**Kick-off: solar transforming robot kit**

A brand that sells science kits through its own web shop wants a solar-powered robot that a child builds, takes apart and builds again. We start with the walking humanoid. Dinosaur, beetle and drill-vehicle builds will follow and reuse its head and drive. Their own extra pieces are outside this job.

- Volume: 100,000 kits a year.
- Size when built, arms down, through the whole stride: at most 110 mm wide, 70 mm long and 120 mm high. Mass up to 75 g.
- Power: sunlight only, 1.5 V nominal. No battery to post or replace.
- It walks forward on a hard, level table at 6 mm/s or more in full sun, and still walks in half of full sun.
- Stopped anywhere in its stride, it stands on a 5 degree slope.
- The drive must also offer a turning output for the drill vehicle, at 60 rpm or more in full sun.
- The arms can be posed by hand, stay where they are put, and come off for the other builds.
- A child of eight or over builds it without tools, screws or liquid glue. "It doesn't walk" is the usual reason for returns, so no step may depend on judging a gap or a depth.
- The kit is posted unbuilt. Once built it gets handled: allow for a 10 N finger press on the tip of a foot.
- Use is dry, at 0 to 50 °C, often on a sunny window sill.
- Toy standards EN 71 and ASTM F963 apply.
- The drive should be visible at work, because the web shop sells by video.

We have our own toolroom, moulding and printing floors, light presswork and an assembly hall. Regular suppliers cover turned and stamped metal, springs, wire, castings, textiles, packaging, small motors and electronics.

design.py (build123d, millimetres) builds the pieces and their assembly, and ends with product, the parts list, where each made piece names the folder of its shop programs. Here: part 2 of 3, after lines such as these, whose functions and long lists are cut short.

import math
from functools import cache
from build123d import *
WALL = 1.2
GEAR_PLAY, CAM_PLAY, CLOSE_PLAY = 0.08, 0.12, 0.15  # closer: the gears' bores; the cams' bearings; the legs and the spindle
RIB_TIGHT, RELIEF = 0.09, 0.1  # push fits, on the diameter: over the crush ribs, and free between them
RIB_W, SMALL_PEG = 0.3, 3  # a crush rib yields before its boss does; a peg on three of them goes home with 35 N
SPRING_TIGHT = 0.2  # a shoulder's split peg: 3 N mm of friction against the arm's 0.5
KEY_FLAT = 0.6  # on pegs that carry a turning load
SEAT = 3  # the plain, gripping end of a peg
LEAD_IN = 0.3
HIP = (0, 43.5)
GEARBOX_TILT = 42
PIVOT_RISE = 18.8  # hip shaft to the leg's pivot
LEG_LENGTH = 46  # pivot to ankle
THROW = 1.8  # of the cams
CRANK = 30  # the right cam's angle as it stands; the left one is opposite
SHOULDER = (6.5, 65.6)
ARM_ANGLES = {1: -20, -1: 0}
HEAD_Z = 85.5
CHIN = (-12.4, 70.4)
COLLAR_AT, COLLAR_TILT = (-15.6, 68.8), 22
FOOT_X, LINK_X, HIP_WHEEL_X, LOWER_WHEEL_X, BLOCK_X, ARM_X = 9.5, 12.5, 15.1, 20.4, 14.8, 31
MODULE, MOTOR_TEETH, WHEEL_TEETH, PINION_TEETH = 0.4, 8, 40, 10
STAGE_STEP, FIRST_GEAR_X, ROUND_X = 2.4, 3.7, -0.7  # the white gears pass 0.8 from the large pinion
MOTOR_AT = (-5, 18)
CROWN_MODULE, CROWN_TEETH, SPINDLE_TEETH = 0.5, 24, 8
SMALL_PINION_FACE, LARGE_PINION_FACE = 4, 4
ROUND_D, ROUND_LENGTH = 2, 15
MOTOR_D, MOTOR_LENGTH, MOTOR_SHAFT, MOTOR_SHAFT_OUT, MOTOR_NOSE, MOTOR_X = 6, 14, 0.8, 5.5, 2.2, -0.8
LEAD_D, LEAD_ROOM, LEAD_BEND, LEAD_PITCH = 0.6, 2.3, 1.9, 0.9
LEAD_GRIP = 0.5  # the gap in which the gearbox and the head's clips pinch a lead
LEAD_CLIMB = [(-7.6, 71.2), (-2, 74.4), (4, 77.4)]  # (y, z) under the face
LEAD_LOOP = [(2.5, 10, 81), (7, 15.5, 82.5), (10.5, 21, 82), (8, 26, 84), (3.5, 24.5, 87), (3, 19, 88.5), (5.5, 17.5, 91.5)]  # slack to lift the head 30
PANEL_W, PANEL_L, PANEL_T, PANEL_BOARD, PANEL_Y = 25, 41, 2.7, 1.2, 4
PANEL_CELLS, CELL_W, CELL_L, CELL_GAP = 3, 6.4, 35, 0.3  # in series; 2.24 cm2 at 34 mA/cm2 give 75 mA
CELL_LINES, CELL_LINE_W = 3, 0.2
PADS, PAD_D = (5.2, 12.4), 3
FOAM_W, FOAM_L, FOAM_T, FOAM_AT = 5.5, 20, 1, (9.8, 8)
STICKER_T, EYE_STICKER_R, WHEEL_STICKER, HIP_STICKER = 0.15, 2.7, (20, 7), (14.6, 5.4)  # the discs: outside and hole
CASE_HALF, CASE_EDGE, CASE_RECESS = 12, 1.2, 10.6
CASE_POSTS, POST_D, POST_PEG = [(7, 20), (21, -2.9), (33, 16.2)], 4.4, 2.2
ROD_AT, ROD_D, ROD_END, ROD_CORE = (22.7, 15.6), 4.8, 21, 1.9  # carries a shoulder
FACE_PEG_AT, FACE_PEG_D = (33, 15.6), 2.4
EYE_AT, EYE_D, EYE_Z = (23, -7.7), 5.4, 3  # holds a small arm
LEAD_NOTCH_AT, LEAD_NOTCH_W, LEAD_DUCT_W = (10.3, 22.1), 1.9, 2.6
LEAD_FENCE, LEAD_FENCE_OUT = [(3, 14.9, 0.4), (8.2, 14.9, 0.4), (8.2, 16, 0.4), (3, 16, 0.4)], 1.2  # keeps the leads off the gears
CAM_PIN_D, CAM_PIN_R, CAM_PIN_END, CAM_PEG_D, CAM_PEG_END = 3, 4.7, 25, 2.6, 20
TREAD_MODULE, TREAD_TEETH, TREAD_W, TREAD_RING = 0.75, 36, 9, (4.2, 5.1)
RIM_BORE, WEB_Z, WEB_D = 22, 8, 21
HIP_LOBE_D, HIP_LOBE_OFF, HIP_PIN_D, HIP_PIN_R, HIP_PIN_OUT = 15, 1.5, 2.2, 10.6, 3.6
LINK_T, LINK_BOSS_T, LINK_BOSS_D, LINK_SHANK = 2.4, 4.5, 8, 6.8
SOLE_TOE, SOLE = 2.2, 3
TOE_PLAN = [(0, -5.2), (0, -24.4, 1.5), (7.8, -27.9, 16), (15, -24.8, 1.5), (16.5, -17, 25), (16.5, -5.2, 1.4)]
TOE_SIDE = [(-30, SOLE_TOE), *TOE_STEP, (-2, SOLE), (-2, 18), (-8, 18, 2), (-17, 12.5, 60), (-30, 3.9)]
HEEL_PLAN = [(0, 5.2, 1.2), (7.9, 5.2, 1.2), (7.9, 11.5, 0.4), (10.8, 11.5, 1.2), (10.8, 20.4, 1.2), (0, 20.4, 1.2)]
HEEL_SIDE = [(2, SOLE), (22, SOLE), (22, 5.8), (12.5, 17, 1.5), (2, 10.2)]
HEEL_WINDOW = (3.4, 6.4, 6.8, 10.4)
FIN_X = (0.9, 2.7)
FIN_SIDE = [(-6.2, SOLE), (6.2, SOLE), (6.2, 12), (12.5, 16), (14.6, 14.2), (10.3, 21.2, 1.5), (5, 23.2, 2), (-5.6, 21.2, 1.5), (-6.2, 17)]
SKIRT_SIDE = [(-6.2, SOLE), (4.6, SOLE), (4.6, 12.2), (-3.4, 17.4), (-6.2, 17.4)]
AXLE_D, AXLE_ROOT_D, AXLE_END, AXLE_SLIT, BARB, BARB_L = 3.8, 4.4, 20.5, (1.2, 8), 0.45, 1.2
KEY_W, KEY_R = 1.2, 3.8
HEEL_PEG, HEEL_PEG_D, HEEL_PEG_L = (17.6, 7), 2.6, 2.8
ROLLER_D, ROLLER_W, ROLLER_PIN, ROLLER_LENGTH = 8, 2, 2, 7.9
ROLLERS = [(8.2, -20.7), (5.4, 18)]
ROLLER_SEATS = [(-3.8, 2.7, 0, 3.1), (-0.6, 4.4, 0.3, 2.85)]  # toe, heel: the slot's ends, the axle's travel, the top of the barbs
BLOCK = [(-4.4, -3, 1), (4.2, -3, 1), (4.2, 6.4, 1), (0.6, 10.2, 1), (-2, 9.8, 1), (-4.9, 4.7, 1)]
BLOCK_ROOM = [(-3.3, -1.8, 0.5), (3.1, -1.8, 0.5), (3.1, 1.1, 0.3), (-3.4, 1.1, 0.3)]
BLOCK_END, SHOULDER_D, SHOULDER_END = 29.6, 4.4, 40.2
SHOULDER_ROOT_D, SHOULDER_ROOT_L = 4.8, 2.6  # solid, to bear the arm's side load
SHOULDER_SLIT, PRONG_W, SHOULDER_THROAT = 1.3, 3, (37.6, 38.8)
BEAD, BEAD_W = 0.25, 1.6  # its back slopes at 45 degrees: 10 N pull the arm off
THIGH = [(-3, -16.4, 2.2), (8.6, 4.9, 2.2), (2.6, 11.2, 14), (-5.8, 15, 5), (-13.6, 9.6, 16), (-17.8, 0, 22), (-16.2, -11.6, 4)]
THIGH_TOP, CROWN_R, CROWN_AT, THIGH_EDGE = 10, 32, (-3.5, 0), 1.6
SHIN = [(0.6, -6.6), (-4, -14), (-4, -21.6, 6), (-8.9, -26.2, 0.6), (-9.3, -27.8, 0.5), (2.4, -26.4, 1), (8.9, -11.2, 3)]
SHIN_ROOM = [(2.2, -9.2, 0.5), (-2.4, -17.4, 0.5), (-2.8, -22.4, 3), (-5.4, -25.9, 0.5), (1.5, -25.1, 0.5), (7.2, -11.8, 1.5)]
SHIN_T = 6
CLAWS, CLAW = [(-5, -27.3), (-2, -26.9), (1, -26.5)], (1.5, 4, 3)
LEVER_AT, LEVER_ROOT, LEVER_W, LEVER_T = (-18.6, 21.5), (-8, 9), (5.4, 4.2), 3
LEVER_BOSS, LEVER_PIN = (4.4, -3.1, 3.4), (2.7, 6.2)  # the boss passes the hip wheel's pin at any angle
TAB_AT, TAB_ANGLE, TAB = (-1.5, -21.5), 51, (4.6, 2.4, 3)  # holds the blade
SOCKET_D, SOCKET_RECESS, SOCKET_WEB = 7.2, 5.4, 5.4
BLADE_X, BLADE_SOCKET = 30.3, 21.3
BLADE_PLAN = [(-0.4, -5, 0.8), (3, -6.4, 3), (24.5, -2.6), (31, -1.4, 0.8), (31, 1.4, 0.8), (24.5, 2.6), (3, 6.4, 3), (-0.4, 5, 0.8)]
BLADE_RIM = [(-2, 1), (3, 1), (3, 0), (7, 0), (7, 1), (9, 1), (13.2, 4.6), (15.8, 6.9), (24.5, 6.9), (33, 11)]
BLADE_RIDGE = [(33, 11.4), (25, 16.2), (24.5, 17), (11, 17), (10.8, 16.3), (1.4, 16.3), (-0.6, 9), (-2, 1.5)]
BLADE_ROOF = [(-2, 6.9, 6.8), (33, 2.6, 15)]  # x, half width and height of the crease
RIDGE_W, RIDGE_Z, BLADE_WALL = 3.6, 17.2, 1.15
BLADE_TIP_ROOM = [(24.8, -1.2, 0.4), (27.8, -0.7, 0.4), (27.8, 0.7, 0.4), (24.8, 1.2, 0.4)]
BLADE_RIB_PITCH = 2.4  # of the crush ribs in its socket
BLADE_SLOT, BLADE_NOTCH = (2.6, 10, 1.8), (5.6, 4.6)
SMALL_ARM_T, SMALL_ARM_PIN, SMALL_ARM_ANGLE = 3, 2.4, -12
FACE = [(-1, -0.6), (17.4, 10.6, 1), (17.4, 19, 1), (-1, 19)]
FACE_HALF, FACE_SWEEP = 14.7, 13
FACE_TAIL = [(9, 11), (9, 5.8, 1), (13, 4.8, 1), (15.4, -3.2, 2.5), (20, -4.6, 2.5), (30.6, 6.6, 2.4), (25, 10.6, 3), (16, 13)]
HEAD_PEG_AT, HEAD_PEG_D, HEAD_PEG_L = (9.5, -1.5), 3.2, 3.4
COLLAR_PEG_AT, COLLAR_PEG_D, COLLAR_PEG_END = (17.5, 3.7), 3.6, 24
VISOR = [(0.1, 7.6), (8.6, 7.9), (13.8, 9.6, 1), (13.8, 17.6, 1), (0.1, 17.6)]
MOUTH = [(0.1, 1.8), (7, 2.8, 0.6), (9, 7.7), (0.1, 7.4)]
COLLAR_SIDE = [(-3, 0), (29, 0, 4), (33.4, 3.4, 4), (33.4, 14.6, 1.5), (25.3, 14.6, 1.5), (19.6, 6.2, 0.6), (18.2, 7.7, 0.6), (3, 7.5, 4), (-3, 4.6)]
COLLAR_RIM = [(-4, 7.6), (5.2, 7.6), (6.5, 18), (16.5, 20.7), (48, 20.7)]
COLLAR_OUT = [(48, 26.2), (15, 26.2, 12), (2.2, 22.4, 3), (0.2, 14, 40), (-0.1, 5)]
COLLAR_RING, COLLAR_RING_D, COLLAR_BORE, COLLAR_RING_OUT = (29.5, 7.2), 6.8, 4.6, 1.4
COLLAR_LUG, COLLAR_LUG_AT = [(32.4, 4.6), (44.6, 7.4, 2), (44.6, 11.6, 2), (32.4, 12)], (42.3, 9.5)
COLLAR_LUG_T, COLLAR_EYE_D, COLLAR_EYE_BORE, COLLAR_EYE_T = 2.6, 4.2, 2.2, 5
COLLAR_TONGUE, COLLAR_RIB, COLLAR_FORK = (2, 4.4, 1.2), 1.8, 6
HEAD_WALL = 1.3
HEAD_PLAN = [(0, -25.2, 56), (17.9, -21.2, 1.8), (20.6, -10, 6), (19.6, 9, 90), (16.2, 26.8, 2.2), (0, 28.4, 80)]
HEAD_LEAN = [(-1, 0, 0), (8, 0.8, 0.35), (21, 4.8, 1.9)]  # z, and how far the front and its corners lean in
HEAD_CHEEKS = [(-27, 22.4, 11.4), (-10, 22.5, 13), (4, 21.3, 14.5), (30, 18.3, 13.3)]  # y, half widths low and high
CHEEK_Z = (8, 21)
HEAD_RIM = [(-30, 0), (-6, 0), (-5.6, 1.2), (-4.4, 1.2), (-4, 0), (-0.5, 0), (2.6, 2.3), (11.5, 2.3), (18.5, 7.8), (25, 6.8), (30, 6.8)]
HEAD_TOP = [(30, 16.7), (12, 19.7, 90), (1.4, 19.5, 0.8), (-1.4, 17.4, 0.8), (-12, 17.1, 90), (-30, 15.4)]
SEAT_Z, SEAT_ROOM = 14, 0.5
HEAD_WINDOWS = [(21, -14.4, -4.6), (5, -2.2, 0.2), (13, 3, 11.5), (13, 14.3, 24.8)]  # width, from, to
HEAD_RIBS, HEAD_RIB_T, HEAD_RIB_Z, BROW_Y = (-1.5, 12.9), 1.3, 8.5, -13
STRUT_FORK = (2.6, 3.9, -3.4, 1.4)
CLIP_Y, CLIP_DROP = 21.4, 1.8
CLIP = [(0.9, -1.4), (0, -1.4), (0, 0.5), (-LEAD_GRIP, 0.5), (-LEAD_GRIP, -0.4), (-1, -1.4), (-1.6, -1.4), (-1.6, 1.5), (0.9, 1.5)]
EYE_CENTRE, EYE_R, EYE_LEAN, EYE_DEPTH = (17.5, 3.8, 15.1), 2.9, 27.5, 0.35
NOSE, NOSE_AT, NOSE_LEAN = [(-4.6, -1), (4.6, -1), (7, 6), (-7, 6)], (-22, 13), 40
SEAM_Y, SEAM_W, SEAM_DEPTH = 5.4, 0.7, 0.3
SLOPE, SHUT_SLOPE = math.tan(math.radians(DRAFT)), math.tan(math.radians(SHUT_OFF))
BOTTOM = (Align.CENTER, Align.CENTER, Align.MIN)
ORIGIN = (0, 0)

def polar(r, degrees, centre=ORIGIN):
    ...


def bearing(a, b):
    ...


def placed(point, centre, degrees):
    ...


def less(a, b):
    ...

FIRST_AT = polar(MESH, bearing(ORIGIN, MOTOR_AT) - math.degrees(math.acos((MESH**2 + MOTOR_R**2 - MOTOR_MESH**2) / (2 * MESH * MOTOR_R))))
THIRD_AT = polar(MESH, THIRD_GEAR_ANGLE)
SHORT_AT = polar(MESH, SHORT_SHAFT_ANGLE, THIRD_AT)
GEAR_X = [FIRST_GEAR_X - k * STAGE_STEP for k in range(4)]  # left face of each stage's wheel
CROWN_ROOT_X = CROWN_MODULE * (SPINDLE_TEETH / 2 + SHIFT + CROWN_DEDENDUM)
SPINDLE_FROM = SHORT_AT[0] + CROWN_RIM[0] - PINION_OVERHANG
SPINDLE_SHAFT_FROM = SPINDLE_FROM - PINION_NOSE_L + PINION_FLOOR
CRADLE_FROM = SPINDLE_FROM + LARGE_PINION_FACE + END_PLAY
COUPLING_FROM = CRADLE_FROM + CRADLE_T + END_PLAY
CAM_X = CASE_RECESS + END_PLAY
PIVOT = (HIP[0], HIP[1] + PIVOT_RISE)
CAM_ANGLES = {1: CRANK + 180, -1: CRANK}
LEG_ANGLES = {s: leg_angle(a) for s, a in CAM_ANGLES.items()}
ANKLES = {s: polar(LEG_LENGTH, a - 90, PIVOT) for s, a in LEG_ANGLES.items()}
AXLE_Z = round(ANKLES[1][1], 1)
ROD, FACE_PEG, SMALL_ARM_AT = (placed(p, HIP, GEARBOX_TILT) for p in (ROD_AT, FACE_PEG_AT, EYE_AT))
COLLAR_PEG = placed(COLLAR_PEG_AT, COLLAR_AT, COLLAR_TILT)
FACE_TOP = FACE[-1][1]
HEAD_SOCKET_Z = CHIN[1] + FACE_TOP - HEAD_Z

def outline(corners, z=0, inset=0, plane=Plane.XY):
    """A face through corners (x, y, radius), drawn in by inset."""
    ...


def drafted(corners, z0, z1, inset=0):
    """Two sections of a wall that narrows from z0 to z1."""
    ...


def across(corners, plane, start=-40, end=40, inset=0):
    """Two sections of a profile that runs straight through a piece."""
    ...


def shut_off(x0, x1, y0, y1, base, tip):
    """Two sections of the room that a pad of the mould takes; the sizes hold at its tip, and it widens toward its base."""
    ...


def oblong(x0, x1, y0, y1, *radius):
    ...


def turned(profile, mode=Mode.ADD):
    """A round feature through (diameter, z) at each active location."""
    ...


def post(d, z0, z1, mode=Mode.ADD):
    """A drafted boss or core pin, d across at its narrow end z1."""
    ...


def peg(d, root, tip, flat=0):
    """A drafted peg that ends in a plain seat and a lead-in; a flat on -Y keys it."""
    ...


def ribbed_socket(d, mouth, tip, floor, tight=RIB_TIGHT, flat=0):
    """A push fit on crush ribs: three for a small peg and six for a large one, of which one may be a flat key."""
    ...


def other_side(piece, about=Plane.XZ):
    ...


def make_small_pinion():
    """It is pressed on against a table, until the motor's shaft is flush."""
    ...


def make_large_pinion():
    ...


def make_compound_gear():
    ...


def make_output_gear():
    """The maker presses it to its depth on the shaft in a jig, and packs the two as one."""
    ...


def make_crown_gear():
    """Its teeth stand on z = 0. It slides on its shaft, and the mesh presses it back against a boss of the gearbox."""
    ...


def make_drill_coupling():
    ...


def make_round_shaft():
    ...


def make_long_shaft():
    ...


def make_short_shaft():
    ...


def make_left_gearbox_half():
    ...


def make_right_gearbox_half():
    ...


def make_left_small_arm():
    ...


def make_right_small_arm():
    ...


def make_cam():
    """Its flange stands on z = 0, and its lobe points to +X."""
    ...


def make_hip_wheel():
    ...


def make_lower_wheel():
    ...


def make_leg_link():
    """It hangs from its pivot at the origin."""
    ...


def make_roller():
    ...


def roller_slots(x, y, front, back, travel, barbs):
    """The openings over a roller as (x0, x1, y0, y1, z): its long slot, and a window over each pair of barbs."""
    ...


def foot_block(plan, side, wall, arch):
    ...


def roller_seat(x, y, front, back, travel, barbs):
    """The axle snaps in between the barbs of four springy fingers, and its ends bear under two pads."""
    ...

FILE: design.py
@cache
def make_left_foot():
    root = LINK_X + LINK_BOSS_T - FOOT_X
    toe, heel = foot_block(TOE_PLAN, TOE_SIDE, 0, True), foot_block(HEEL_PLAN, HEEL_SIDE, 0, False)
    with BuildPart() as foot:
        add(toe)
        add(heel)
        add(foot_block(TOE_PLAN, TOE_SIDE, WALL, True), mode=Mode.SUBTRACT)
        add(foot_block(HEEL_PLAN, HEEL_SIDE, WALL, False), mode=Mode.SUBTRACT)
        for plan, side in ((oblong(0, FIN_X[1] - 0.3, -20, 20), SKIRT_SIDE), (oblong(*FIN_X, -20, 20), FIN_SIDE)):
            with BuildPart():
                loft(drafted(plan, 0, 24), ruled=True)
                loft(across(side, Plane.YZ), ruled=True, mode=Mode.INTERSECT)
        for at, sizes, block in zip(ROLLERS, ROLLER_SEATS, (toe, heel)):
            add(roller_seat(*at, *sizes) & (block + Solid.make_box(20, 12, SOLE + 0.5, Plane((0, at[1] - 6, 0)))))
            for *opening, start in roller_slots(*at, *sizes):
                loft([outline(oblong(*opening), start), outline(oblong(*opening), 20, (start - 20) * SLOPE)], ruled=True, mode=Mode.SUBTRACT)
        loft(drafted(oblong(*HEEL_WINDOW), 20, 11, -9 * SLOPE), ruled=True, mode=Mode.SUBTRACT)
        # The link bears on a land under the axle
        land = [(FIN_X[1] - 1, SOLE), (FIN_X[1] - 0.04, SOLE), (FIN_X[1] + 0.1, AXLE_Z), (FIN_X[1] - 1, AXLE_Z)]
        with BuildPart():
            loft(across(land, Plane.XZ), ruled=True)
            loft(shut_off(0, 10, -AXLE_ROOT_D / 2 - 0.1, AXLE_ROOT_D / 2 + 0.1, SOLE, AXLE_Z), ruled=True, mode=Mode.INTERSECT)
        # The axle: a key for the leg link at its root, and a split, barbed end for the wheel
        with BuildPart():
            with Locations(Plane((0, 0, AXLE_Z), x_dir=(0, 1, 0), z_dir=(1, 0, 0))):
                turned([(AXLE_D + 2 * BARB, AXLE_END - BARB_L), (AXLE_D + 2 * BARB, AXLE_END - BARB_L + 0.2), (AXLE_D - 0.4, AXLE_END)])
                Box(10, AXLE_D * 0.7, 60, mode=Mode.INTERSECT)
                turned([(AXLE_ROOT_D, FIN_X[1] - 1), (AXLE_ROOT_D, root), (AXLE_D, root), (AXLE_D, AXLE_END - BARB_L), (AXLE_D - 0.6, AXLE_END)])
            loft(across(oblong(AXLE_END - AXLE_SLIT[1], AXLE_END + 2, -AXLE_SLIT[0] / 2, AXLE_SLIT[0] / 2, 0.6), Plane.XY), ruled=True, mode=Mode.SUBTRACT)
            loft(across(oblong(FIN_X[1] - 1, root - LEAD_IN, -KEY_W / 2, KEY_W / 2), Plane.XY, AXLE_Z, AXLE_Z + KEY_R), ruled=True)
        with Locations(Plane((0, *HEEL_PEG), x_dir=(0, 1, 0), z_dir=(-1, 0, 0))):
            peg(HEEL_PEG_D, -0.6, HEEL_PEG_L)
    return foot.part


def make_right_foot():
    return other_side(make_left_foot(), Plane.YZ)


# ---- Arms
@cache
def make_left_shoulder():
    length, end = BLOCK_END - BLOCK_X, SHOULDER_END - BLOCK_X
    root, bead = length + SHOULDER_ROOT_L, SHOULDER_THROAT[1] + 0.1 - BLOCK_X
    with BuildPart() as block:
        loft(drafted(BLOCK, 0, length), ruled=True)
        fillet(block.edges().group_by(Axis.Z)[-1], 0.5)
        loft(drafted(BLOCK_ROOM, 0, length - WALL), ruled=True, mode=Mode.SUBTRACT)
        with Locations(less(ROD, SHOULDER)):
            ribbed_socket(ROD_D, 0, ROD_END - BLOCK_X, length - WALL, flat=KEY_FLAT)
        # A solid root, and two prongs that grip the arm; their beads are ramped both ways, so that it pulls off for the other builds
        with BuildPart():
            turned([(SHOULDER_D - 0.2, bead - 0.1), (SHOULDER_D + 2 * BEAD, bead + BEAD), (SHOULDER_D + 2 * BEAD, bead + BEAD + 0.15), (SHOULDER_D - 0.5, end)])
            Box(10, BEAD_W, 60, mode=Mode.INTERSECT)
        turned([(SHOULDER_ROOT_D, length), (SHOULDER_ROOT_D, root - LEAD_IN), (SHOULDER_ROOT_D - LEAD_IN, root)])
        with BuildPart():
            peg(SHOULDER_D, root, end)
            loft(drafted(oblong(-5, 5, -PRONG_W / 2, PRONG_W / 2), root, end, (root - end) * SLOPE), ruled=True, mode=Mode.INTERSECT)
        slit = [(-SHOULDER_SLIT / 2, root + 0.05, 0.5), (SHOULDER_SLIT / 2, root + 0.05, 0.5), (SHOULDER_SLIT / 2 + 0.15, end + 1), (-SHOULDER_SLIT / 2 - 0.15, end + 1)]
        loft(across(slit, Plane.XZ, -3, 3), ruled=True, mode=Mode.SUBTRACT)
    return block.part


def make_right_shoulder():
    return other_side(make_left_shoulder())


def thigh(wall):
    with BuildPart() as body:
        loft(drafted(THIGH, 0, THIGH_TOP + 1, wall), ruled=True)
        with Locations((*CROWN_AT, THIGH_TOP - CROWN_R)):
            Sphere(CROWN_R - wall, rotation=(90, 90, 0), mode=Mode.INTERSECT)
        fillet(body.faces().filter_by(GeomType.SPHERE)[0].edges(), max(THIGH_EDGE - wall, 0.5))
    return body.part


@cache
def make_left_arm():
    way = bearing(LEVER_ROOT, LEVER_AT)
    lever = [polar(w / 2, way + turn, at) for at, w, turn in ((LEVER_ROOT, LEVER_W[0], 90), (LEVER_ROOT, LEVER_W[0], -90), (LEVER_AT, LEVER_W[1], -90), (LEVER_AT, LEVER_W[1], 90))]
    tab = [placed(c, TAB_AT, TAB_ANGLE) for c in oblong(-TAB[0] / 2, TAB[0] / 2, -TAB[1] / 2, TAB[1] / 2)]
    mouth, (throat, tip) = BLOCK_END - ARM_X + 0.1, (x - ARM_X for x in SHOULDER_THROAT)
    bore, grip = SHOULDER_ROOT_D + RELIEF, SHOULDER_D - SPRING_TIGHT
    with BuildPart() as arm:
        loft(drafted(SHIN, 0, SHIN_T), ruled=True)
        fillet(arm.edges().group_by(Axis.Z)[-1], 0.4)
        with Locations(*CLAWS):
            Box(*CLAW, align=BOTTOM)
        loft(drafted(SHIN_ROOM, 0, SHIN_T - WALL), ruled=True, mode=Mode.SUBTRACT)
        loft([outline(tab, SHIN_T), outline(tab, SHIN_T + TAB[2] - LEAD_IN), outline(tab, SHIN_T + TAB[2], LEAD_IN)], ruled=True)
        loft(drafted(lever, 0, LEVER_T), ruled=True)
        with Locations(LEVER_AT):
            post(LEVER_BOSS[0], 0, LEVER_BOSS[2])
            post(LEVER_BOSS[0] - 0.03, 0, LEVER_BOSS[1])
            peg(LEVER_PIN[0], LEVER_BOSS[2], LEVER_PIN[1])
            post(LEVER_BOSS[0] - 2.1, LEVER_BOSS[1], 1.5, Mode.SUBTRACT)
        add(thigh(0))
        add(thigh(WALL), mode=Mode.SUBTRACT)
        with BuildPart():  # a web ties the socket to the near wall
            loft(drafted([placed(c, ORIGIN, bearing(*THIGH[:2]) - 90) for c in oblong(0, 8, -SOCKET_WEB / 2, SOCKET_WEB / 2)], THIGH_TOP, 0), ruled=True)
            add(thigh(WALL / 2), mode=Mode.INTERSECT)
        post(SOCKET_D - 0.2, THIGH_TOP - 1, mouth)
        turned([(bore + LEAD_IN, mouth), (bore, mouth + LEAD_IN), (bore, mouth + SHOULDER_ROOT_L), (bore - 0.15, throat - 0.8), (grip, throat), (grip, tip)], Mode.SUBTRACT)
        post(SOCKET_RECESS, THIGH_TOP + 1, tip, Mode.SUBTRACT)
    return arm.part


def make_right_arm():
    return other_side(make_left_arm())


def blade_body(wall):
    with BuildPart() as body:
        loft(drafted(BLADE_PLAN, 0, RIDGE_Z + 1, wall) if not wall else drafted(BLADE_PLAN[:3] + BLADE_PLAN[5:], 0, RIDGE_Z + 1, wall), ruled=True)
        roofs = [[(-w, -2), (w, -2), (w, crease), (RIDGE_W / 2, RIDGE_Z), (-RIDGE_W / 2, RIDGE_Z), (-w, crease)] for _, w, crease in BLADE_ROOF]
        loft([outline(roof, x, wall, Plane.YZ) for roof, (x, _, _) in zip(roofs, BLADE_ROOF)], ruled=True, mode=Mode.INTERSECT)
        side = BLADE_RIM + BLADE_RIDGE if not wall else [(-2, -3), (33, -3), (33, 16.3), *BLADE_RIDGE[-3:]]
        loft(across(side, Plane.XZ, inset=wall), ruled=True, mode=Mode.INTERSECT)
    return body.part


def make_blade():
    """From its wide end at x = 0; its ridge is on top."""
    seat, floor = ARM_X + SHIN_T - BLADE_X, RIDGE_Z - 2
    hole = oblong(BLADE_SOCKET - TAB[0] / 2, BLADE_SOCKET + TAB[0] / 2, -TAB[1] / 2, TAB[1] / 2)
    walls = [(seat, -LEAD_IN), (seat + 0.4, -RELIEF / 2), (seat + TAB[2], -RELIEF / 2), (floor, RELIEF / 2)]
    crests = [(seat, -LEAD_IN - 0.1), (seat + 0.6, RIB_TIGHT / 2), (seat + TAB[2], RIB_TIGHT / 2), (floor, 0.15)]
    with BuildPart(mode=Mode.PRIVATE) as room:
        add(blade_body(BLADE_WALL))
        loft(drafted(oblong(BLADE_SOCKET - TAB[0] / 2 - 1.3, 40, -9, 9), RIDGE_Z, -1), ruled=True, mode=Mode.SUBTRACT)
    with BuildPart(mode=Mode.PRIVATE) as ribs:  # two crush ribs on each long side grip the arm's tab
        for x in (BLADE_SOCKET - BLADE_RIB_PITCH / 2, BLADE_SOCKET + BLADE_RIB_PITCH / 2):
            loft(drafted(oblong(x - RIB_W / 2, x + RIB_W / 2, -TAB[1], TAB[1]), floor, seat, (seat - floor) * SLOPE), ruled=True)
        loft([outline(hole, z, inset) for z, inset in crests], ruled=True, mode=Mode.SUBTRACT)
    with BuildPart(mode=Mode.PRIVATE) as pocket:
        loft([outline(hole, z, inset) for z, inset in walls], ruled=True)
        add(ribs.part, mode=Mode.SUBTRACT)
    with BuildPart() as blade:
        add(blade_body(0))
        add(room.part, mode=Mode.SUBTRACT)
        add(pocket.part, mode=Mode.SUBTRACT)
        loft(drafted(BLADE_TIP_ROOM, seat - 1, RIDGE_Z - 4), ruled=True, mode=Mode.SUBTRACT)
        loft(across(oblong(*BLADE_SLOT[:2], -BLADE_SLOT[2] / 2, BLADE_SLOT[2] / 2), Plane.XY, 10, 20), ruled=True, mode=Mode.SUBTRACT)
        notch = [(-BLADE_NOTCH[0] / 2 - 0.3, -1), (BLADE_NOTCH[0] / 2 + 0.3, -1), (BLADE_NOTCH[0] / 2, BLADE_NOTCH[1], 0.8), (-BLADE_NOTCH[0] / 2, BLADE_NOTCH[1], 0.8)]
        loft(across(notch, Plane.YZ, -3, 2), ruled=True, mode=Mode.SUBTRACT)
    return blade.part


# ---- Face, collar and head
def face_body(wall):
    sweep = math.tan(math.radians(FACE_SWEEP))
    with BuildPart() as body:
        loft(drafted(FACE, 0, FACE_HALF - wall, wall), ruled=True)
        loft(across([(-3 * sweep, -3), (40, -3), (40, 20), (20 * sweep, 20)], Plane.XZ, inset=wall), ruled=True, mode=Mode.INTERSECT)
    return body.part


def face_pads():
    """Where the core stands under the tail and under the head's peg, as (x0, x1, y0, y1, z)."""
    (xs, ys), at, boss = zip(*(corner[:2] for corner in FACE_TAIL)), HEAD_PEG_AT[1] - CHIN[0], HEAD_PEG_D / 2 + 1
    return [(min(xs), max(xs) + 1, min(ys) - 1, max(ys), CASE_HALF + 0.05), (at - boss, at + boss, FACE_TOP - 0.6, FACE_TOP + HEAD_PEG_L + 1, HEAD_PEG_AT[0])]


@cache
def make_left_face():
    seat = CASE_HALF + 0.05
    with BuildPart() as face:
        add(face_body(0))
        fillet(face.edges().group_by(Axis.Z)[-1].sort_by(Axis.X)[0], 0.9)
        loft(drafted(FACE_TAIL, seat, FACE_HALF), ruled=True)
        for *room, top in face_pads():  # under the tail and the head's peg the walls are drafted the other way
            loft(shut_off(*room, 0, top), ruled=True, mode=Mode.SUBTRACT)
            with BuildPart():
                loft([outline(FACE, 0, top * SLOPE * 0.6), outline(FACE, top)], ruled=True)
                loft(shut_off(*room, 0, top), ruled=True, mode=Mode.INTERSECT)
        add(face_body(WALL), mode=Mode.SUBTRACT)
        with Locations(less(FACE_PEG, CHIN)):
            ribbed_socket(FACE_PEG_D, seat, FACE_HALF, FACE_HALF)
        with Locations(less(ROD, CHIN)):
            root = ROD_D + 2 * SLOPE * (ROD_END - SEAT - seat)
            turned([(root + RELIEF, seat), (root + RELIEF, FACE_HALF)], Mode.SUBTRACT)
        with Locations(Pos(less(COLLAR_PEG, CHIN)) * Rot(0, 0, COLLAR_TILT)):
            peg(COLLAR_PEG_D, FACE_HALF - 0.2, COLLAR_PEG_END, KEY_FLAT)
        with Locations(Plane((HEAD_PEG_AT[1] - CHIN[0], FACE_TOP, HEAD_PEG_AT[0]), x_dir=(1, 0, 0), z_dir=(0, 1, 0))):
            turned([(HEAD_PEG_D + 1.6, -0.6), (HEAD_PEG_D + 1.6, 0)])
            peg(HEAD_PEG_D, 0, HEAD_PEG_L)
    return face.part


def make_right_face():
    return other_side(make_left_face())


def collar_body(wall):
    with BuildPart() as body:
        loft(drafted(COLLAR_SIDE, 5, 28, wall), ruled=True)
        loft(across([(-0.1, 0), (48, 0), *COLLAR_OUT[:-1], (-0.1, 4)], Plane.XZ, inset=wall), ruled=True, mode=Mode.INTERSECT)
    return body.part


def collar_half(left):
    rim, out, jaw = COLLAR_RIM[-1][1], COLLAR_OUT[0][1], COLLAR_FORK / 2
    with BuildPart() as collar:
        add(collar_body(0))
        outer = [f for f in collar.faces() if abs(f.normal_at().Y) < 1e-4 and f.normal_at().X < 1e-4 and f.normal_at().Z > 0]
        fillet([e for f in outer for e in f.edges() if sum(e in g.edges() for g in outer) == 1 and e.bounding_box().max.Z > 5.1], 0.55)
        if left:
            loft(drafted(COLLAR_LUG, rim, rim + COLLAR_LUG_T), ruled=True)
        add(collar_body(WALL), mode=Mode.SUBTRACT)
        loft(across([(-4, 0), (48, 0), *COLLAR_RIM[::-1]], Plane.XZ), ruled=True, mode=Mode.SUBTRACT)
        with Locations(COLLAR_PEG_AT):
            post(COLLAR_PEG_D + 2.4, out - WALL + 0.1, rim)
            ribbed_socket(COLLAR_PEG_D, rim, COLLAR_PEG_END, COLLAR_PEG_END, flat=KEY_FLAT)
        with Locations(COLLAR_RING):
            post(COLLAR_RING_D + 1.6 * (not left), out - WALL + 0.1, rim)
            if left:
                post(COLLAR_RING_D, out - WALL + 0.1, out + COLLAR_RING_OUT)
                post(COLLAR_BORE, rim, out + COLLAR_RING_OUT, Mode.SUBTRACT)
        if left:
            with Locations(COLLAR_LUG_AT):
                post(COLLAR_EYE_D, rim + COLLAR_LUG_T, rim + COLLAR_EYE_T)
                post(COLLAR_EYE_BORE, rim, rim + COLLAR_EYE_T, Mode.SUBTRACT)
            loft(drafted(oblong(0.1, WALL, *COLLAR_TONGUE[:2]), COLLAR_RIM[0][1] + 0.1, COLLAR_RIM[0][1] - COLLAR_TONGUE[2]), ruled=True)
        else:  # this half has a rib that closes its mouth, and ends in an open fork
            with BuildPart():
                loft(drafted(oblong(COLLAR_RIM[1][0] - COLLAR_RIB, COLLAR_RIM[1][0], -1, 9), out, COLLAR_RIM[0][1]), ruled=True)
                add(collar_body(WALL / 2), mode=Mode.INTERSECT)
            loft(drafted(oblong(COLLAR_RING[0], COLLAR_SIDE[3][0] - 0.9, COLLAR_RING[1] - jaw - 1.1, COLLAR_RING[1] + jaw + 1.1), out - WALL + 0.1, rim), ruled=True)
            loft(drafted(oblong(COLLAR_RING[0] - jaw, 40, COLLAR_RING[1] - jaw, COLLAR_RING[1] + jaw, jaw - 0.1), out, rim), ruled=True, mode=Mode.SUBTRACT)
    return collar.part


def make_left_collar():
    return collar_half(True)


def make_right_collar():
    return other_side(collar_half(False))


def head_body(wall):
    with BuildPart() as body:
        sections = []
        for z, front, corner in HEAD_LEAN:
            side = [(x - corner * (k == 1), y + front * (k < 2), r) for k, (x, y, r) in enumerate(HEAD_PLAN)]
            sections.append(outline(side + [(-x, y, r) for x, y, r in side[-2:0:-1]], z, wall + (z + 1) * SLOPE * 1.3))
        loft(sections)
        cheeks = [(y, [(-low, -4), (low, -4), (low, CHEEK_Z[0]), (high, CHEEK_Z[1]), (-high, CHEEK_Z[1]), (-low, CHEEK_Z[0])]) for y, low, high in HEAD_CHEEKS]
        loft([outline(corners, -y, wall, Plane.XZ) for y, corners in cheeks], mode=Mode.INTERSECT)
        loft(across([(-30, -3), (30, -3), *HEAD_TOP], Plane.YZ, inset=wall), ruled=True, mode=Mode.INTERSECT)
    return body.part


def eye_plane(side):
    x, y, z = EYE_CENTRE
    out = Vector(side * math.cos(math.radians(EYE_LEAN)), 0.02, math.sin(math.radians(EYE_LEAN))).normalized()
    return Plane(Vector(side * x, y, z) - out * EYE_DEPTH, x_dir=Vector(0, 0, 1) - out * out.Z, z_dir=out)


def pentagon(r):
    return [polar(r * (1.15 if k == 0 else 1), 72 * k) for k in range(5)]


def make_head():
    seat = oblong(-PANEL_W / 2 - SEAT_ROOM, PANEL_W / 2 + SEAT_ROOM, PANEL_Y - PANEL_L / 2 - SEAT_ROOM, PANEL_Y + PANEL_L / 2 + SEAT_ROOM, 1)
    under, rib = SEAT_Z - WALL, HEAD_RIB_T / 2
    with BuildPart(mode=Mode.PRIVATE) as room:
        add(head_body(HEAD_WALL))
        loft(drafted(seat, 22, under, -WALL - 0.1), ruled=True, mode=Mode.SUBTRACT)
        for y0, y1 in ((-30, BROW_Y), (HEAD_RIBS[1], 30)):
            loft(across(oblong(-30, 30, y0, y1), Plane.XY, under, 22), ruled=True, mode=Mode.SUBTRACT)
        loft(across(oblong(-30, 30, -30, 30), Plane.XY, under + 2.4, 22), ruled=True, mode=Mode.SUBTRACT)
        # Ribs, the sockets for the face, and the fork for the vehicle's strut
        loft(drafted(oblong(-30, 30, HEAD_RIBS[1] - rib, HEAD_RIBS[1] + rib), 17, HEAD_RIB_Z), ruled=True, mode=Mode.SUBTRACT)
        for side in (1, -1):
            loft(drafted(oblong(side * HEAD_PEG_AT[0], side * 30, HEAD_RIBS[0] - rib, HEAD_RIBS[0] + rib), 17, HEAD_RIB_Z - 2), ruled=True, mode=Mode.SUBTRACT)
            loft(drafted(oblong(side * STRUT_FORK[0], side * STRUT_FORK[1], *STRUT_FORK[2:]), under + 0.1, HEAD_RIB_Z - 1), ruled=True, mode=Mode.SUBTRACT)
            with Locations((side * HEAD_PEG_AT[0], HEAD_PEG_AT[1])):
                post(HEAD_PEG_D + 2.1, under + 0.1, HEAD_SOCKET_Z, Mode.SUBTRACT)
    with BuildPart() as head:
        add(head_body(0))
        loft(drafted(seat, 22, SEAT_Z, -0.14), ruled=True, mode=Mode.SUBTRACT)
        add(room.part, mode=Mode.SUBTRACT)
        loft(across([(-30, -5), (30, -5), *HEAD_RIM[::-1]], Plane.YZ), ruled=True, mode=Mode.SUBTRACT)
        for width, y0, y1 in HEAD_WINDOWS:
            loft(across(oblong(-width / 2, width / 2, y0, y1, 0.6), Plane.XY, under - 0.01, SEAT_Z + 0.01), ruled=True, mode=Mode.SUBTRACT)
        window = HEAD_WINDOWS[-1][0] / 2
        for side in (1, -1):
            with Locations((side * HEAD_PEG_AT[0], HEAD_PEG_AT[1])):
                ribbed_socket(HEAD_PEG_D, HEAD_SOCKET_Z, HEAD_SOCKET_Z + HEAD_PEG_L, under)
            # A clip that pinches each lead
            loft(across([(side * (window + x), CLIP_Y + y) for x, y in CLIP], Plane.XY, under - CLIP_DROP, SEAT_Z - 0.2), ruled=True)
            # The eye and the seam below it
            loft([outline(pentagon(EYE_R), z, -1.5 * z, eye_plane(side)) for z in (0, 0.8)], ruled=True, mode=Mode.SUBTRACT)
        seams = Solid.make_box(60, SEAM_W, EYE_CENTRE[2] - EYE_R + 0.3, Plane((-30, SEAM_Y - SEAM_W / 2, 0))) - head_body(SEAM_DEPTH)
        add(seams, mode=Mode.SUBTRACT)
        # The flat on the brow
        loft([outline(NOSE, z, -z, Plane((0, *NOSE_AT), x_dir=(1, 0, 0), z_dir=(0, *polar(1, 180 - NOSE_LEAN)))) for z in (0, 2)], ruled=True, mode=Mode.SUBTRACT)
    return head.part


# ---- Foam strips and stickers; the stickers' print is left off
def flat_piece(face, thickness):
    with BuildPart() as piece:
        extrude(face, thickness, dir=(0, 0, 1))
    return piece.part


def ring(outer, hole, off=0):
    return Face(Wire.make_circle(outer / 2), [Wire.make_circle(hole / 2, Plane((off, 0, 0)))])


def make_foam_strip():
    return flat_piece(outline(oblong(-FOAM_W / 2, FOAM_W / 2, -FOAM_L / 2, FOAM_L / 2, 0.5)), FOAM_T)


def make_visor_sticker():
    return flat_piece(outline(VISOR), STICKER_T)


def make_mouth_sticker():
    return flat_piece(outline(MOUTH), STICKER_T)


def make_eye_sticker():
    return flat_piece(outline(pentagon(EYE_STICKER_R)), STICKER_T)


def make_wheel_sticker():
    return flat_piece(ring(*WHEEL_STICKER), STICKER_T)

def make_hip_sticker():
    return flat_piece(ring(*HIP_STICKER, CAM_PIN_R - HIP_LOBE_OFF), STICKER_T)


# ---- Bought: the motor and the solar panel
def make_motor_can():
    with BuildPart() as can:
        with Locations((0, 0, -MOTOR_LENGTH)):
            Cylinder(MOTOR_D / 2, MOTOR_LENGTH, align=BOTTOM)
        fillet(can.edges().filter_by(GeomType.CIRCLE), LEAD_IN)
        Cylinder(MOTOR_NOSE / 2, 0.5, align=BOTTOM)
        with Locations((0, 0, 2 - MOTOR_LENGTH)):
            Cylinder(MOTOR_SHAFT / 2 + 0.03, MOTOR_LENGTH, align=BOTTOM, mode=Mode.SUBTRACT)
    return can.part


def make_motor_shaft():
    with BuildPart() as shaft:
        with Locations((0, 0, 2.1 - MOTOR_LENGTH)):
            Cylinder(MOTOR_SHAFT / 2, MOTOR_LENGTH - 2.1 + MOTOR_SHAFT_OUT, align=BOTTOM)
        chamfer(shaft.edges().group_by(Axis.Z)[-1], 0.1)
    return shaft.part


@cache
def make_solar_cells():
    with BuildPart() as cells:
        with Locations((0, 0, PANEL_T - 0.3)):
            Box(PANEL_CELLS * (CELL_W + CELL_GAP), CELL_L + 1, 0.2, align=BOTTOM)
            with GridLocations(CELL_W + CELL_GAP, 0, PANEL_CELLS, 1):
                Box(CELL_W, CELL_L, 0.3, align=BOTTOM)
                with GridLocations(CELL_W / (CELL_LINES + 1), 0, CELL_LINES, 1), Locations((0, 0, 0.2)):
                    Box(CELL_LINE_W, CELL_L, 0.1, align=BOTTOM, mode=Mode.SUBTRACT)
    return cells.part


def make_solder_pad():
    with BuildPart() as pad:
        turned([(PAD_D, 0), (PAD_D - 1, -0.4)])
    return pad.part


def make_solar_panel():
    board = oblong(-PANEL_W / 2, PANEL_W / 2, -PANEL_L / 2, PANEL_L / 2, 2.4)
    with BuildPart() as panel:
        extrude(outline(oblong(-PANEL_W / 2, PANEL_W / 2, -PANEL_L / 2, PANEL_L / 2, 0.8)), PANEL_BOARD, dir=(0, 0, 1))
        loft([outline(board, z, inset) for z, inset in ((PANEL_BOARD, 0.05), (PANEL_T - 0.6, 0.8), (PANEL_T - 0.1, 2))])
        with Locations((0, 0, PANEL_T - 0.3)):
            Box(PANEL_CELLS * (CELL_W + CELL_GAP), CELL_L + 1, 1, align=BOTTOM, mode=Mode.SUBTRACT)
    return panel.part


# ---- Places
def crosswise(x, at=ORIGIN, angle=0, way=1):
    """A piece whose Z points along +X (or -X), at (y, z) and turned by angle in the side view."""
    return Plane.YZ.location * Pos(*at, x) * Rot(0, 0, angle) * Rot(180 * (way < 0), 0, 0)


def outward(side, x, at=ORIGIN, angle=0):
    return crosswise(side * x, at, angle, side)


def in_gearbox(x, at=ORIGIN, angle=0, way=1):
    return crosswise(x, placed(at, HIP, GEARBOX_TILT), angle + GEARBOX_TILT, way)


def on_spindle(along, angle=0):
    return in_gearbox(0, (along, SHORT_AT[1])) * Rot(0, 90, 0) * Rot(0, 0, angle)


def meshing(a, angle, a_teeth, b, b_teeth):
    """The angle at which the gear at b meshes with the gear at a."""
    line = bearing(a, b)
    return line + 180 + 180 / b_teeth - (angle - line) * a_teeth / b_teeth


def on_link(side):
    return outward(side, LINK_X, PIVOT, LEG_ANGLES[side]) * Rot(0, 0, 180 * (side < 0))


def on_foot(side, x=0, y=0, z=0):
    return Pos(side * (FOOT_X + x), ANKLES[side][0] + y, ANKLES[side][1] - AXLE_Z + z)


def on_face(side):
    along = Vector(side * math.cos(math.radians(FACE_SWEEP)), math.sin(math.radians(FACE_SWEEP)), 0)
    return Plane((0, *CHIN), x_dir=along, z_dir=along.cross(Vector(0, 0, 1))).location * Pos(0, 0, -STICKER_T * (side < 0))


def on_arm(side):
    root = polar(-BLADE_SOCKET, TAB_ANGLE, TAB_AT)
    return outward(side, BLADE_X, placed(root, SHOULDER, ARM_ANGLES[side]), TAB_ANGLE + ARM_ANGLES[side])


def spot(place, *point):
    return list((place * Pos(*point)).position) if point else list(place.position)


SIDES = (1, -1)
HIP_ANGLE = CRANK - GEARBOX_TILT
THIRD_ANGLE = meshing(ORIGIN, HIP_ANGLE, WHEEL_TEETH, THIRD_AT, PINION_TEETH)
SHORT_ANGLE = meshing(THIRD_AT, THIRD_ANGLE, PINION_TEETH, SHORT_AT, WHEEL_TEETH)
SECOND_ANGLE = meshing(THIRD_AT, THIRD_ANGLE, WHEEL_TEETH, ORIGIN, PINION_TEETH)
FIRST_ANGLE = meshing(ORIGIN, SECOND_ANGLE, WHEEL_TEETH, FIRST_AT, PINION_TEETH)
MOTOR_ANGLE = meshing(FIRST_AT, FIRST_ANGLE, WHEEL_TEETH, MOTOR_AT, MOTOR_TEETH)
SPINDLE_ANGLE = 180 / SPINDLE_TEETH - SHORT_ANGLE * CROWN_TEETH / SPINDLE_TEETH
LOWER_ANGLES = {s: meshing(HIP, CAM_ANGLES[s], TREAD_TEETH, ANKLES[s], TREAD_TEETH) for s in SIDES}
ON_HEAD = Pos(0, 0, HEAD_Z)
ON_PANEL = ON_HEAD * Pos(0, PANEL_Y, SEAT_Z + FOAM_T)

if __name__ == "__main__":
    compound_gear, output_gear, round_shaft = make_compound_gear(), make_output_gear(), make_round_shaft()
    cam, hip_wheel, lower_wheel, leg_link, roller, blade = make_cam(), make_hip_wheel(), make_lower_wheel(), make_leg_link(), make_roller(), make_blade()
    assembly = Compound(children=[
        in_gearbox(0, way=-1) * make_right_gearbox_half(),  # Right gearbox half-1
        in_gearbox(0) * make_left_gearbox_half(),  # Left gearbox half-1
        in_gearbox(MOTOR_X, MOTOR_AT) * make_motor_can(),  # Motor can-1
        in_gearbox(MOTOR_X, MOTOR_AT) * make_motor_shaft(),  # Motor shaft-1
        in_gearbox(MOTOR_X + MOTOR_SHAFT_OUT - SMALL_PINION_FACE, MOTOR_AT, MOTOR_ANGLE) * make_small_pinion(),  # Small pinion-1
        in_gearbox(ROUND_X, FIRST_AT) * round_shaft,  # Round shaft-1
        in_gearbox(ROUND_X, THIRD_AT) * round_shaft,  # Round shaft-2
        in_gearbox(GEAR_X[0], FIRST_AT, FIRST_ANGLE, -1) * compound_gear,  # Compound gear-1
        in_gearbox(GEAR_X[1], ORIGIN, SECOND_ANGLE, -1) * compound_gear,  # Compound gear-2
        in_gearbox(GEAR_X[2], THIRD_AT, THIRD_ANGLE, -1) * compound_gear,  # Compound gear-3
        in_gearbox(0, ORIGIN, HIP_ANGLE) * make_long_shaft(),  # Long shaft-1
        in_gearbox(GEAR_X[3], ORIGIN, HIP_ANGLE, -1) * output_gear,  # Output gear-1
        in_gearbox(0, SHORT_AT, SHORT_ANGLE) * make_short_shaft(),  # Short shaft-1
        in_gearbox(GEAR_X[3], SHORT_AT, SHORT_ANGLE, -1) * output_gear,  # Output gear-2
        in_gearbox(CROWN_ROOT_X, SHORT_AT, SHORT_ANGLE, -1) * make_crown_gear(),  # Crown gear-1
        on_spindle(SPINDLE_SHAFT_FROM + ROUND_LENGTH / 2) * round_shaft,  # Round shaft-3
        on_spindle(SPINDLE_FROM + LARGE_PINION_FACE, SPINDLE_ANGLE) * Rot(180, 0, 0) * make_large_pinion(),  # Large pinion-1
        on_spindle(COUPLING_FROM) * make_drill_coupling(),  # Drill coupling-1
        outward(1, EYE_Z, SMALL_ARM_AT, SMALL_ARM_ANGLE) * make_left_small_arm(),  # Left small arm-1
        outward(-1, EYE_Z, SMALL_ARM_AT, SMALL_ARM_ANGLE) * make_right_small_arm(),  # Right small arm-1
        *[outward(s, CAM_X, HIP, CAM_ANGLES[s]) * cam for s in SIDES],  # Cam
        *[outward(s, HIP_WHEEL_X, HIP, CAM_ANGLES[s]) * hip_wheel for s in SIDES],  # Hip wheel
        *[on_link(s) * leg_link for s in SIDES],  # Leg link
        on_foot(1) * make_left_foot(),  # Left foot-1
        on_foot(-1) * make_right_foot(),  # Right foot-1
        *[on_foot(s, x, y, ROLLER_D / 2) * Rot(0, 90, 0) * roller for s in SIDES for x, y in ROLLERS],  # Roller
        *[outward(s, LOWER_WHEEL_X, ANKLES[s], LOWER_ANGLES[s]) * lower_wheel for s in SIDES],  # Lower wheel
        outward(1, 0, CHIN) * make_left_face(),  # Left face-1
        outward(-1, 0, CHIN) * make_right_face(),  # Right face-1
        outward(1, BLOCK_X, SHOULDER) * make_left_shoulder(),  # Left shoulder-1
        outward(-1, BLOCK_X, SHOULDER) * make_right_shoulder(),  # Right shoulder-1
        outward(1, 0, COLLAR_AT, COLLAR_TILT) * make_left_collar(),  # Left collar-1
        outward(-1, 0, COLLAR_AT, COLLAR_TILT) * make_right_collar(),  # Right collar-1
        outward(1, ARM_X, SHOULDER, ARM_ANGLES[1]) * make_left_arm(),  # Left arm-1
        outward(-1, ARM_X, SHOULDER, ARM_ANGLES[-1]) * make_right_arm(),  # Right arm-1
        *[on_arm(s) * blade for s in SIDES],  # Blade
        ON_HEAD * make_head(),  # Head-1
        *[ON_HEAD * Pos(s * FOAM_AT[0], FOAM_AT[1], SEAT_Z) * make_foam_strip() for s in SIDES],  # Foam strip
        ON_PANEL * make_solar_panel(),  # Solar panel-1
        ON_PANEL * make_solar_cells(),  # Solar cells-1
        *[ON_PANEL * Pos(s * PADS[0], PADS[1], 0) * make_solder_pad() for s in SIDES],  # Solder pad
        *[on_face(s) * make_visor_sticker() for s in SIDES],  # Visor sticker
        *[on_face(s) * make_mouth_sticker() for s in SIDES],  # Mouth sticker
        *[ON_HEAD * eye_plane(s).location * make_eye_sticker() for s in SIDES],  # Eye sticker
        *[outward(s, LOWER_WHEEL_X + WEB_Z, ANKLES[s]) * make_wheel_sticker() for s in SIDES],  # Wheel sticker
        *[outward(s, HIP_WHEEL_X + TREAD_W, polar(HIP_LOBE_OFF, CAM_ANGLES[s], HIP), CAM_ANGLES[s]) * make_hip_sticker() for s in SIDES],  # Hip sticker
    ])

    X, UP, DOWN = [1, 0, 0], [0, 0, 1], [0, 0, -1]
    NAMES = {1: ("left", "Left", 1), -1: ("right", "Right", 2)}
    GREEN, SMOKED, DARK = "#9ccb2b plastic", "#3c3c40 smoked clear plastic", "#38383a plastic"
    MOTOR = "coreless motor 6 x 14, shaft 0.8, 1.2 V, 10000 rpm"
    PANEL = "small solar panel 1.5 V 75 mA, 41 x 25 x 2.7, three polycrystalline cells under epoxy"
    STAGE = WHEEL_TEETH / PINION_TEETH
    LOST = (CAM_PLAY + 2 * CLOSE_PLAY) * LEG_LENGTH / PIVOT_RISE  # at the foot: cam bearing, window, pivot and ankle
    STRIDE = 2 * (2 * THROW * LEG_LENGTH / PIVOT_RISE - LOST)  # each foot in turn pushes the body on by its stroke
    spindle_way = [0, *polar(1, GEARBOX_TILT)]

    def made(material, finish, *names):
        return {name: {"folder": name.lower().replace(" ", "_"), "material": material, "finish": finish} for name in names}

    def hinge(name, on, at, moves=None, axis=X, **more):
        return {"name": name, "type": "hinge", "on": on, "moves": moves or name, "at": at, "axis": axis, **more}

    def lead(side, colour):
        """From the motor's tail, back along its duct, between post and fence, out of the notch, behind the face and through a clip to a pad of the panel."""
        apart, rear, x = side * LEAD_PITCH / 2, MOTOR_X - MOTOR_LENGTH, -LEAD_GRIP / 2
        tail, b, (notch, wall) = MOTOR_AT[0] + 0.8, MOTOR_AT[1] + apart, LEAD_NOTCH_AT
        duct, low, clip = tail + 2 * LEAD_BEND, LEAD_FENCE[-1][1] + LEAD_PITCH + apart, side * (HEAD_WINDOWS[-1][0] - LEAD_GRIP) / 2
        inside = [((tail, b, rear), (0, 0, -1)), ((tail + LEAD_BEND, b, rear - LEAD_BEND), (1, 0, 0)), ((duct, b, rear), (0, 0, 1)),
                  ((duct, b, x - 2.6), (0, 0, 1)), ((duct + 2.6, b - 0.6, x), (1, -0.3, 0)), ((CASE_POSTS[0][0], low, x), (1, 0, 0)),
                  ((notch - apart, CASE_POSTS[0][1], x), (0, 1, 0)), ((notch - apart, wall + WALL, x), (0, 1, 0))]
        case, seat = in_gearbox(0), HEAD_Z + SEAT_Z + LEAD_D / 2
        way = [(spot(case, *at), list(Vector(spot(case, *to)) - case.position)) for at, to in inside]
        loop = [*([x + 2 * apart, *at] for at in LEAD_CLIMB), *([side * at[0], *at[1:]] for at in LEAD_LOOP)]
        ends = [way[-1][0], *loop, [clip, CLIP_Y, seat - 4.5]]
        way += [(at, list(Vector(after) - Vector(before))) for before, at, after in zip(ends, loop, ends[2:])]
        way += [(ends[-1], UP), ([clip, CLIP_Y, seat - 2.2], UP), ([clip, CLIP_Y - 2.2, seat], [0, -1, 0]), ([side * (PADS[0] + 0.5), PANEL_Y + PADS[1], seat + 0.05], [0, -1, 0])]
        return {"d": LEAD_D, "finish": f"{colour} rubber", "through": [["frame", at, to] for at, to in way]}

    def put(copies, way=None, travel=30):
        return {"put": copies.split(", "), **({"from": way, "travel": travel} if way else {})}

    product = {
        "name": "Solar transforming robot kit, humanoid",
        "yearly": 100000,
        "pieces": {
            **made("ABS", GREEN, "Head", "Blade", "Roller", "Drill coupling", *(f"{side} {name}" for side in ("Left", "Right") for name in ("face", "collar", "shoulder", "arm", "foot", "small arm"))),
            **made("ABS", SMOKED, "Left gearbox half", "Right gearbox half"),
            **made("ABS", DARK, "Cam", "Hip wheel", "Lower wheel", "Leg link"),
            **made("acetal (POM)", "white plastic", "Small pinion", "Large pinion", "Output gear"),
            **made("acetal (POM)", "#f2c010 plastic", "Compound gear"),
            **made("acetal (POM)", "#e0401c plastic", "Crown gear"),
            **made("steel C45", "nickel", "Round shaft", "Long shaft", "Short shaft"),
            **made("foam", "white", "Foam strip"),
            **made("PET", "black plastic", "Visor sticker", "Eye sticker"),
            **made("PET", "white plastic", "Mouth sticker"),
            **made("PET", GREEN, "Wheel sticker", "Hip sticker"),
            "Motor can": {"bought": MOTOR, "material": "steel, nickel plated", "finish": "nickel", "grams": 1.6},
            "Motor shaft": {"bought": MOTOR, "material": "stainless steel", "finish": "steel", "grams": 0.07},
            "Solar panel": {"bought": PANEL, "material": "fibreglass and epoxy", "finish": "black plastic", "grams": 3.6},
            "Solar cells": {"bought": PANEL, "material": "silicon", "finish": "#101830 plastic", "grams": 0.45},
            "Solder pad": {"bought": PANEL, "material": "tinned copper", "finish": "tinned", "grams": 0.02},
        },
        "bodies": {
            "frame": [],
            "rotor": ["Motor shaft-1", "Small pinion-1"],
            "first gear": ["Compound gear-1"],
            "second gear": ["Compound gear-2"],
            "third gear": ["Compound gear-3"],
            "hip": ["Long shaft-1", "Output gear-1", *(f"{name}-{n}" for n in (1, 2) for name in ("Cam", "Hip wheel", "Hip sticker"))],
            "short shaft": ["Short shaft-1", "Output gear-2", "Crown gear-1"],
            "drill spindle": ["Round shaft-3", "Large pinion-1", "Drill coupling-1"],
        },
        "joins": [
            ["Left gearbox half-1", "Right gearbox half-1", "press"],
            ["Left gearbox half-1", "Right gearbox half-1", "snap"],
            ["Motor can-1", "Right gearbox half-1", "press"],
            ["Motor shaft-1", "Small pinion-1", "press"],
            ["Round shaft-1", "Right gearbox half-1", "press"],
            ["Round shaft-2", "Right gearbox half-1", "press"],
            ["Long shaft-1", "Output gear-1", "press"],
            ["Short shaft-1", "Output gear-2", "press"],
            ["Round shaft-3", "Large pinion-1", "press"],
            ["Round shaft-3", "Drill coupling-1", "press"],
            ["Solar cells-1", "Solar panel-1", "glue"],  # potted in the bought panel's epoxy
        ],
        "joints": [
            hinge("hip", "frame", [0, *HIP]),
            hinge("third gear", "frame", spot(in_gearbox(GEAR_X[2], THIRD_AT))),
            hinge("second gear", "frame", spot(in_gearbox(GEAR_X[1]))),
            hinge("first gear", "frame", spot(in_gearbox(GEAR_X[0], FIRST_AT))),
            hinge("rotor", "frame", spot(in_gearbox(MOTOR_X, MOTOR_AT))),
            hinge("short shaft", "frame", spot(in_gearbox(0, SHORT_AT))),
            hinge("drill spindle", "frame", spot(on_spindle(CRADLE_FROM)), axis=spindle_way),
        ],
        "couples": [
            {"follows": "third gear", "drive": "hip", "ratio": -STAGE, "between": ["Compound gear-3", "Output gear-1"]},
            {"follows": "second gear", "drive": "third gear", "ratio": -STAGE, "between": ["Compound gear-2", "Compound gear-3"]},
            {"follows": "first gear", "drive": "second gear", "ratio": -STAGE, "between": ["Compound gear-1", "Compound gear-2"]},
            {"follows": "rotor", "drive": "first gear", "ratio": -WHEEL_TEETH / MOTOR_TEETH, "between": ["Small pinion-1", "Compound gear-1"]},
            {"follows": "short shaft", "drive": "third gear", "ratio": -1 / STAGE, "between": ["Output gear-2", "Compound gear-3"]},
            {"follows": "drill spindle", "drive": "short shaft", "ratio": -CROWN_TEETH / SPINDLE_TEETH, "between": ["Large pinion-1", "Crown gear-1"]},
        ],
        "followers": [],
        "limbs": [],
        "loops": [],
        "stops": [],
        # Stalled on the panel's 75 mA, less 15 for its own friction, the motor gives 0.063 mN m; 320 : 1 at 60% makes that 12 mN m.
        # Its rated 10000 rpm become 31, and about 39 in full sun. Walking asks for 1.5 mN m at most: 23 mA, 30% of full sun.
        "drives": [{"joint": "hip", "by": ["Motor can-1", "Motor shaft-1"], "rated": 0.006, "peak": 0.012, "speed": 187}],
        "balances": True,
        # One rail: the solar panel, 1.5 V at work and 75 mA shorted. It feeds the motor directly through the red (+) and the black (-) lead,
        # 32 AWG, soldered at both ends and pinched in the gearbox's notch and the head's clips. The panel limits the current, so there is no fuse.
        # There is no driver, sensor, switch or cell: shade stops the robot.
        "cables": [lead(1, "red"), lead(-1, "black")],
        "rolls": {"along": [0, -1, 0], "wheels": [[f"{NAMES[s][0]} {end} roller", f"Roller-{2 * NAMES[s][2] - k}"] for s in SIDES for end, k in (("toe", 1), ("heel", 0))]},
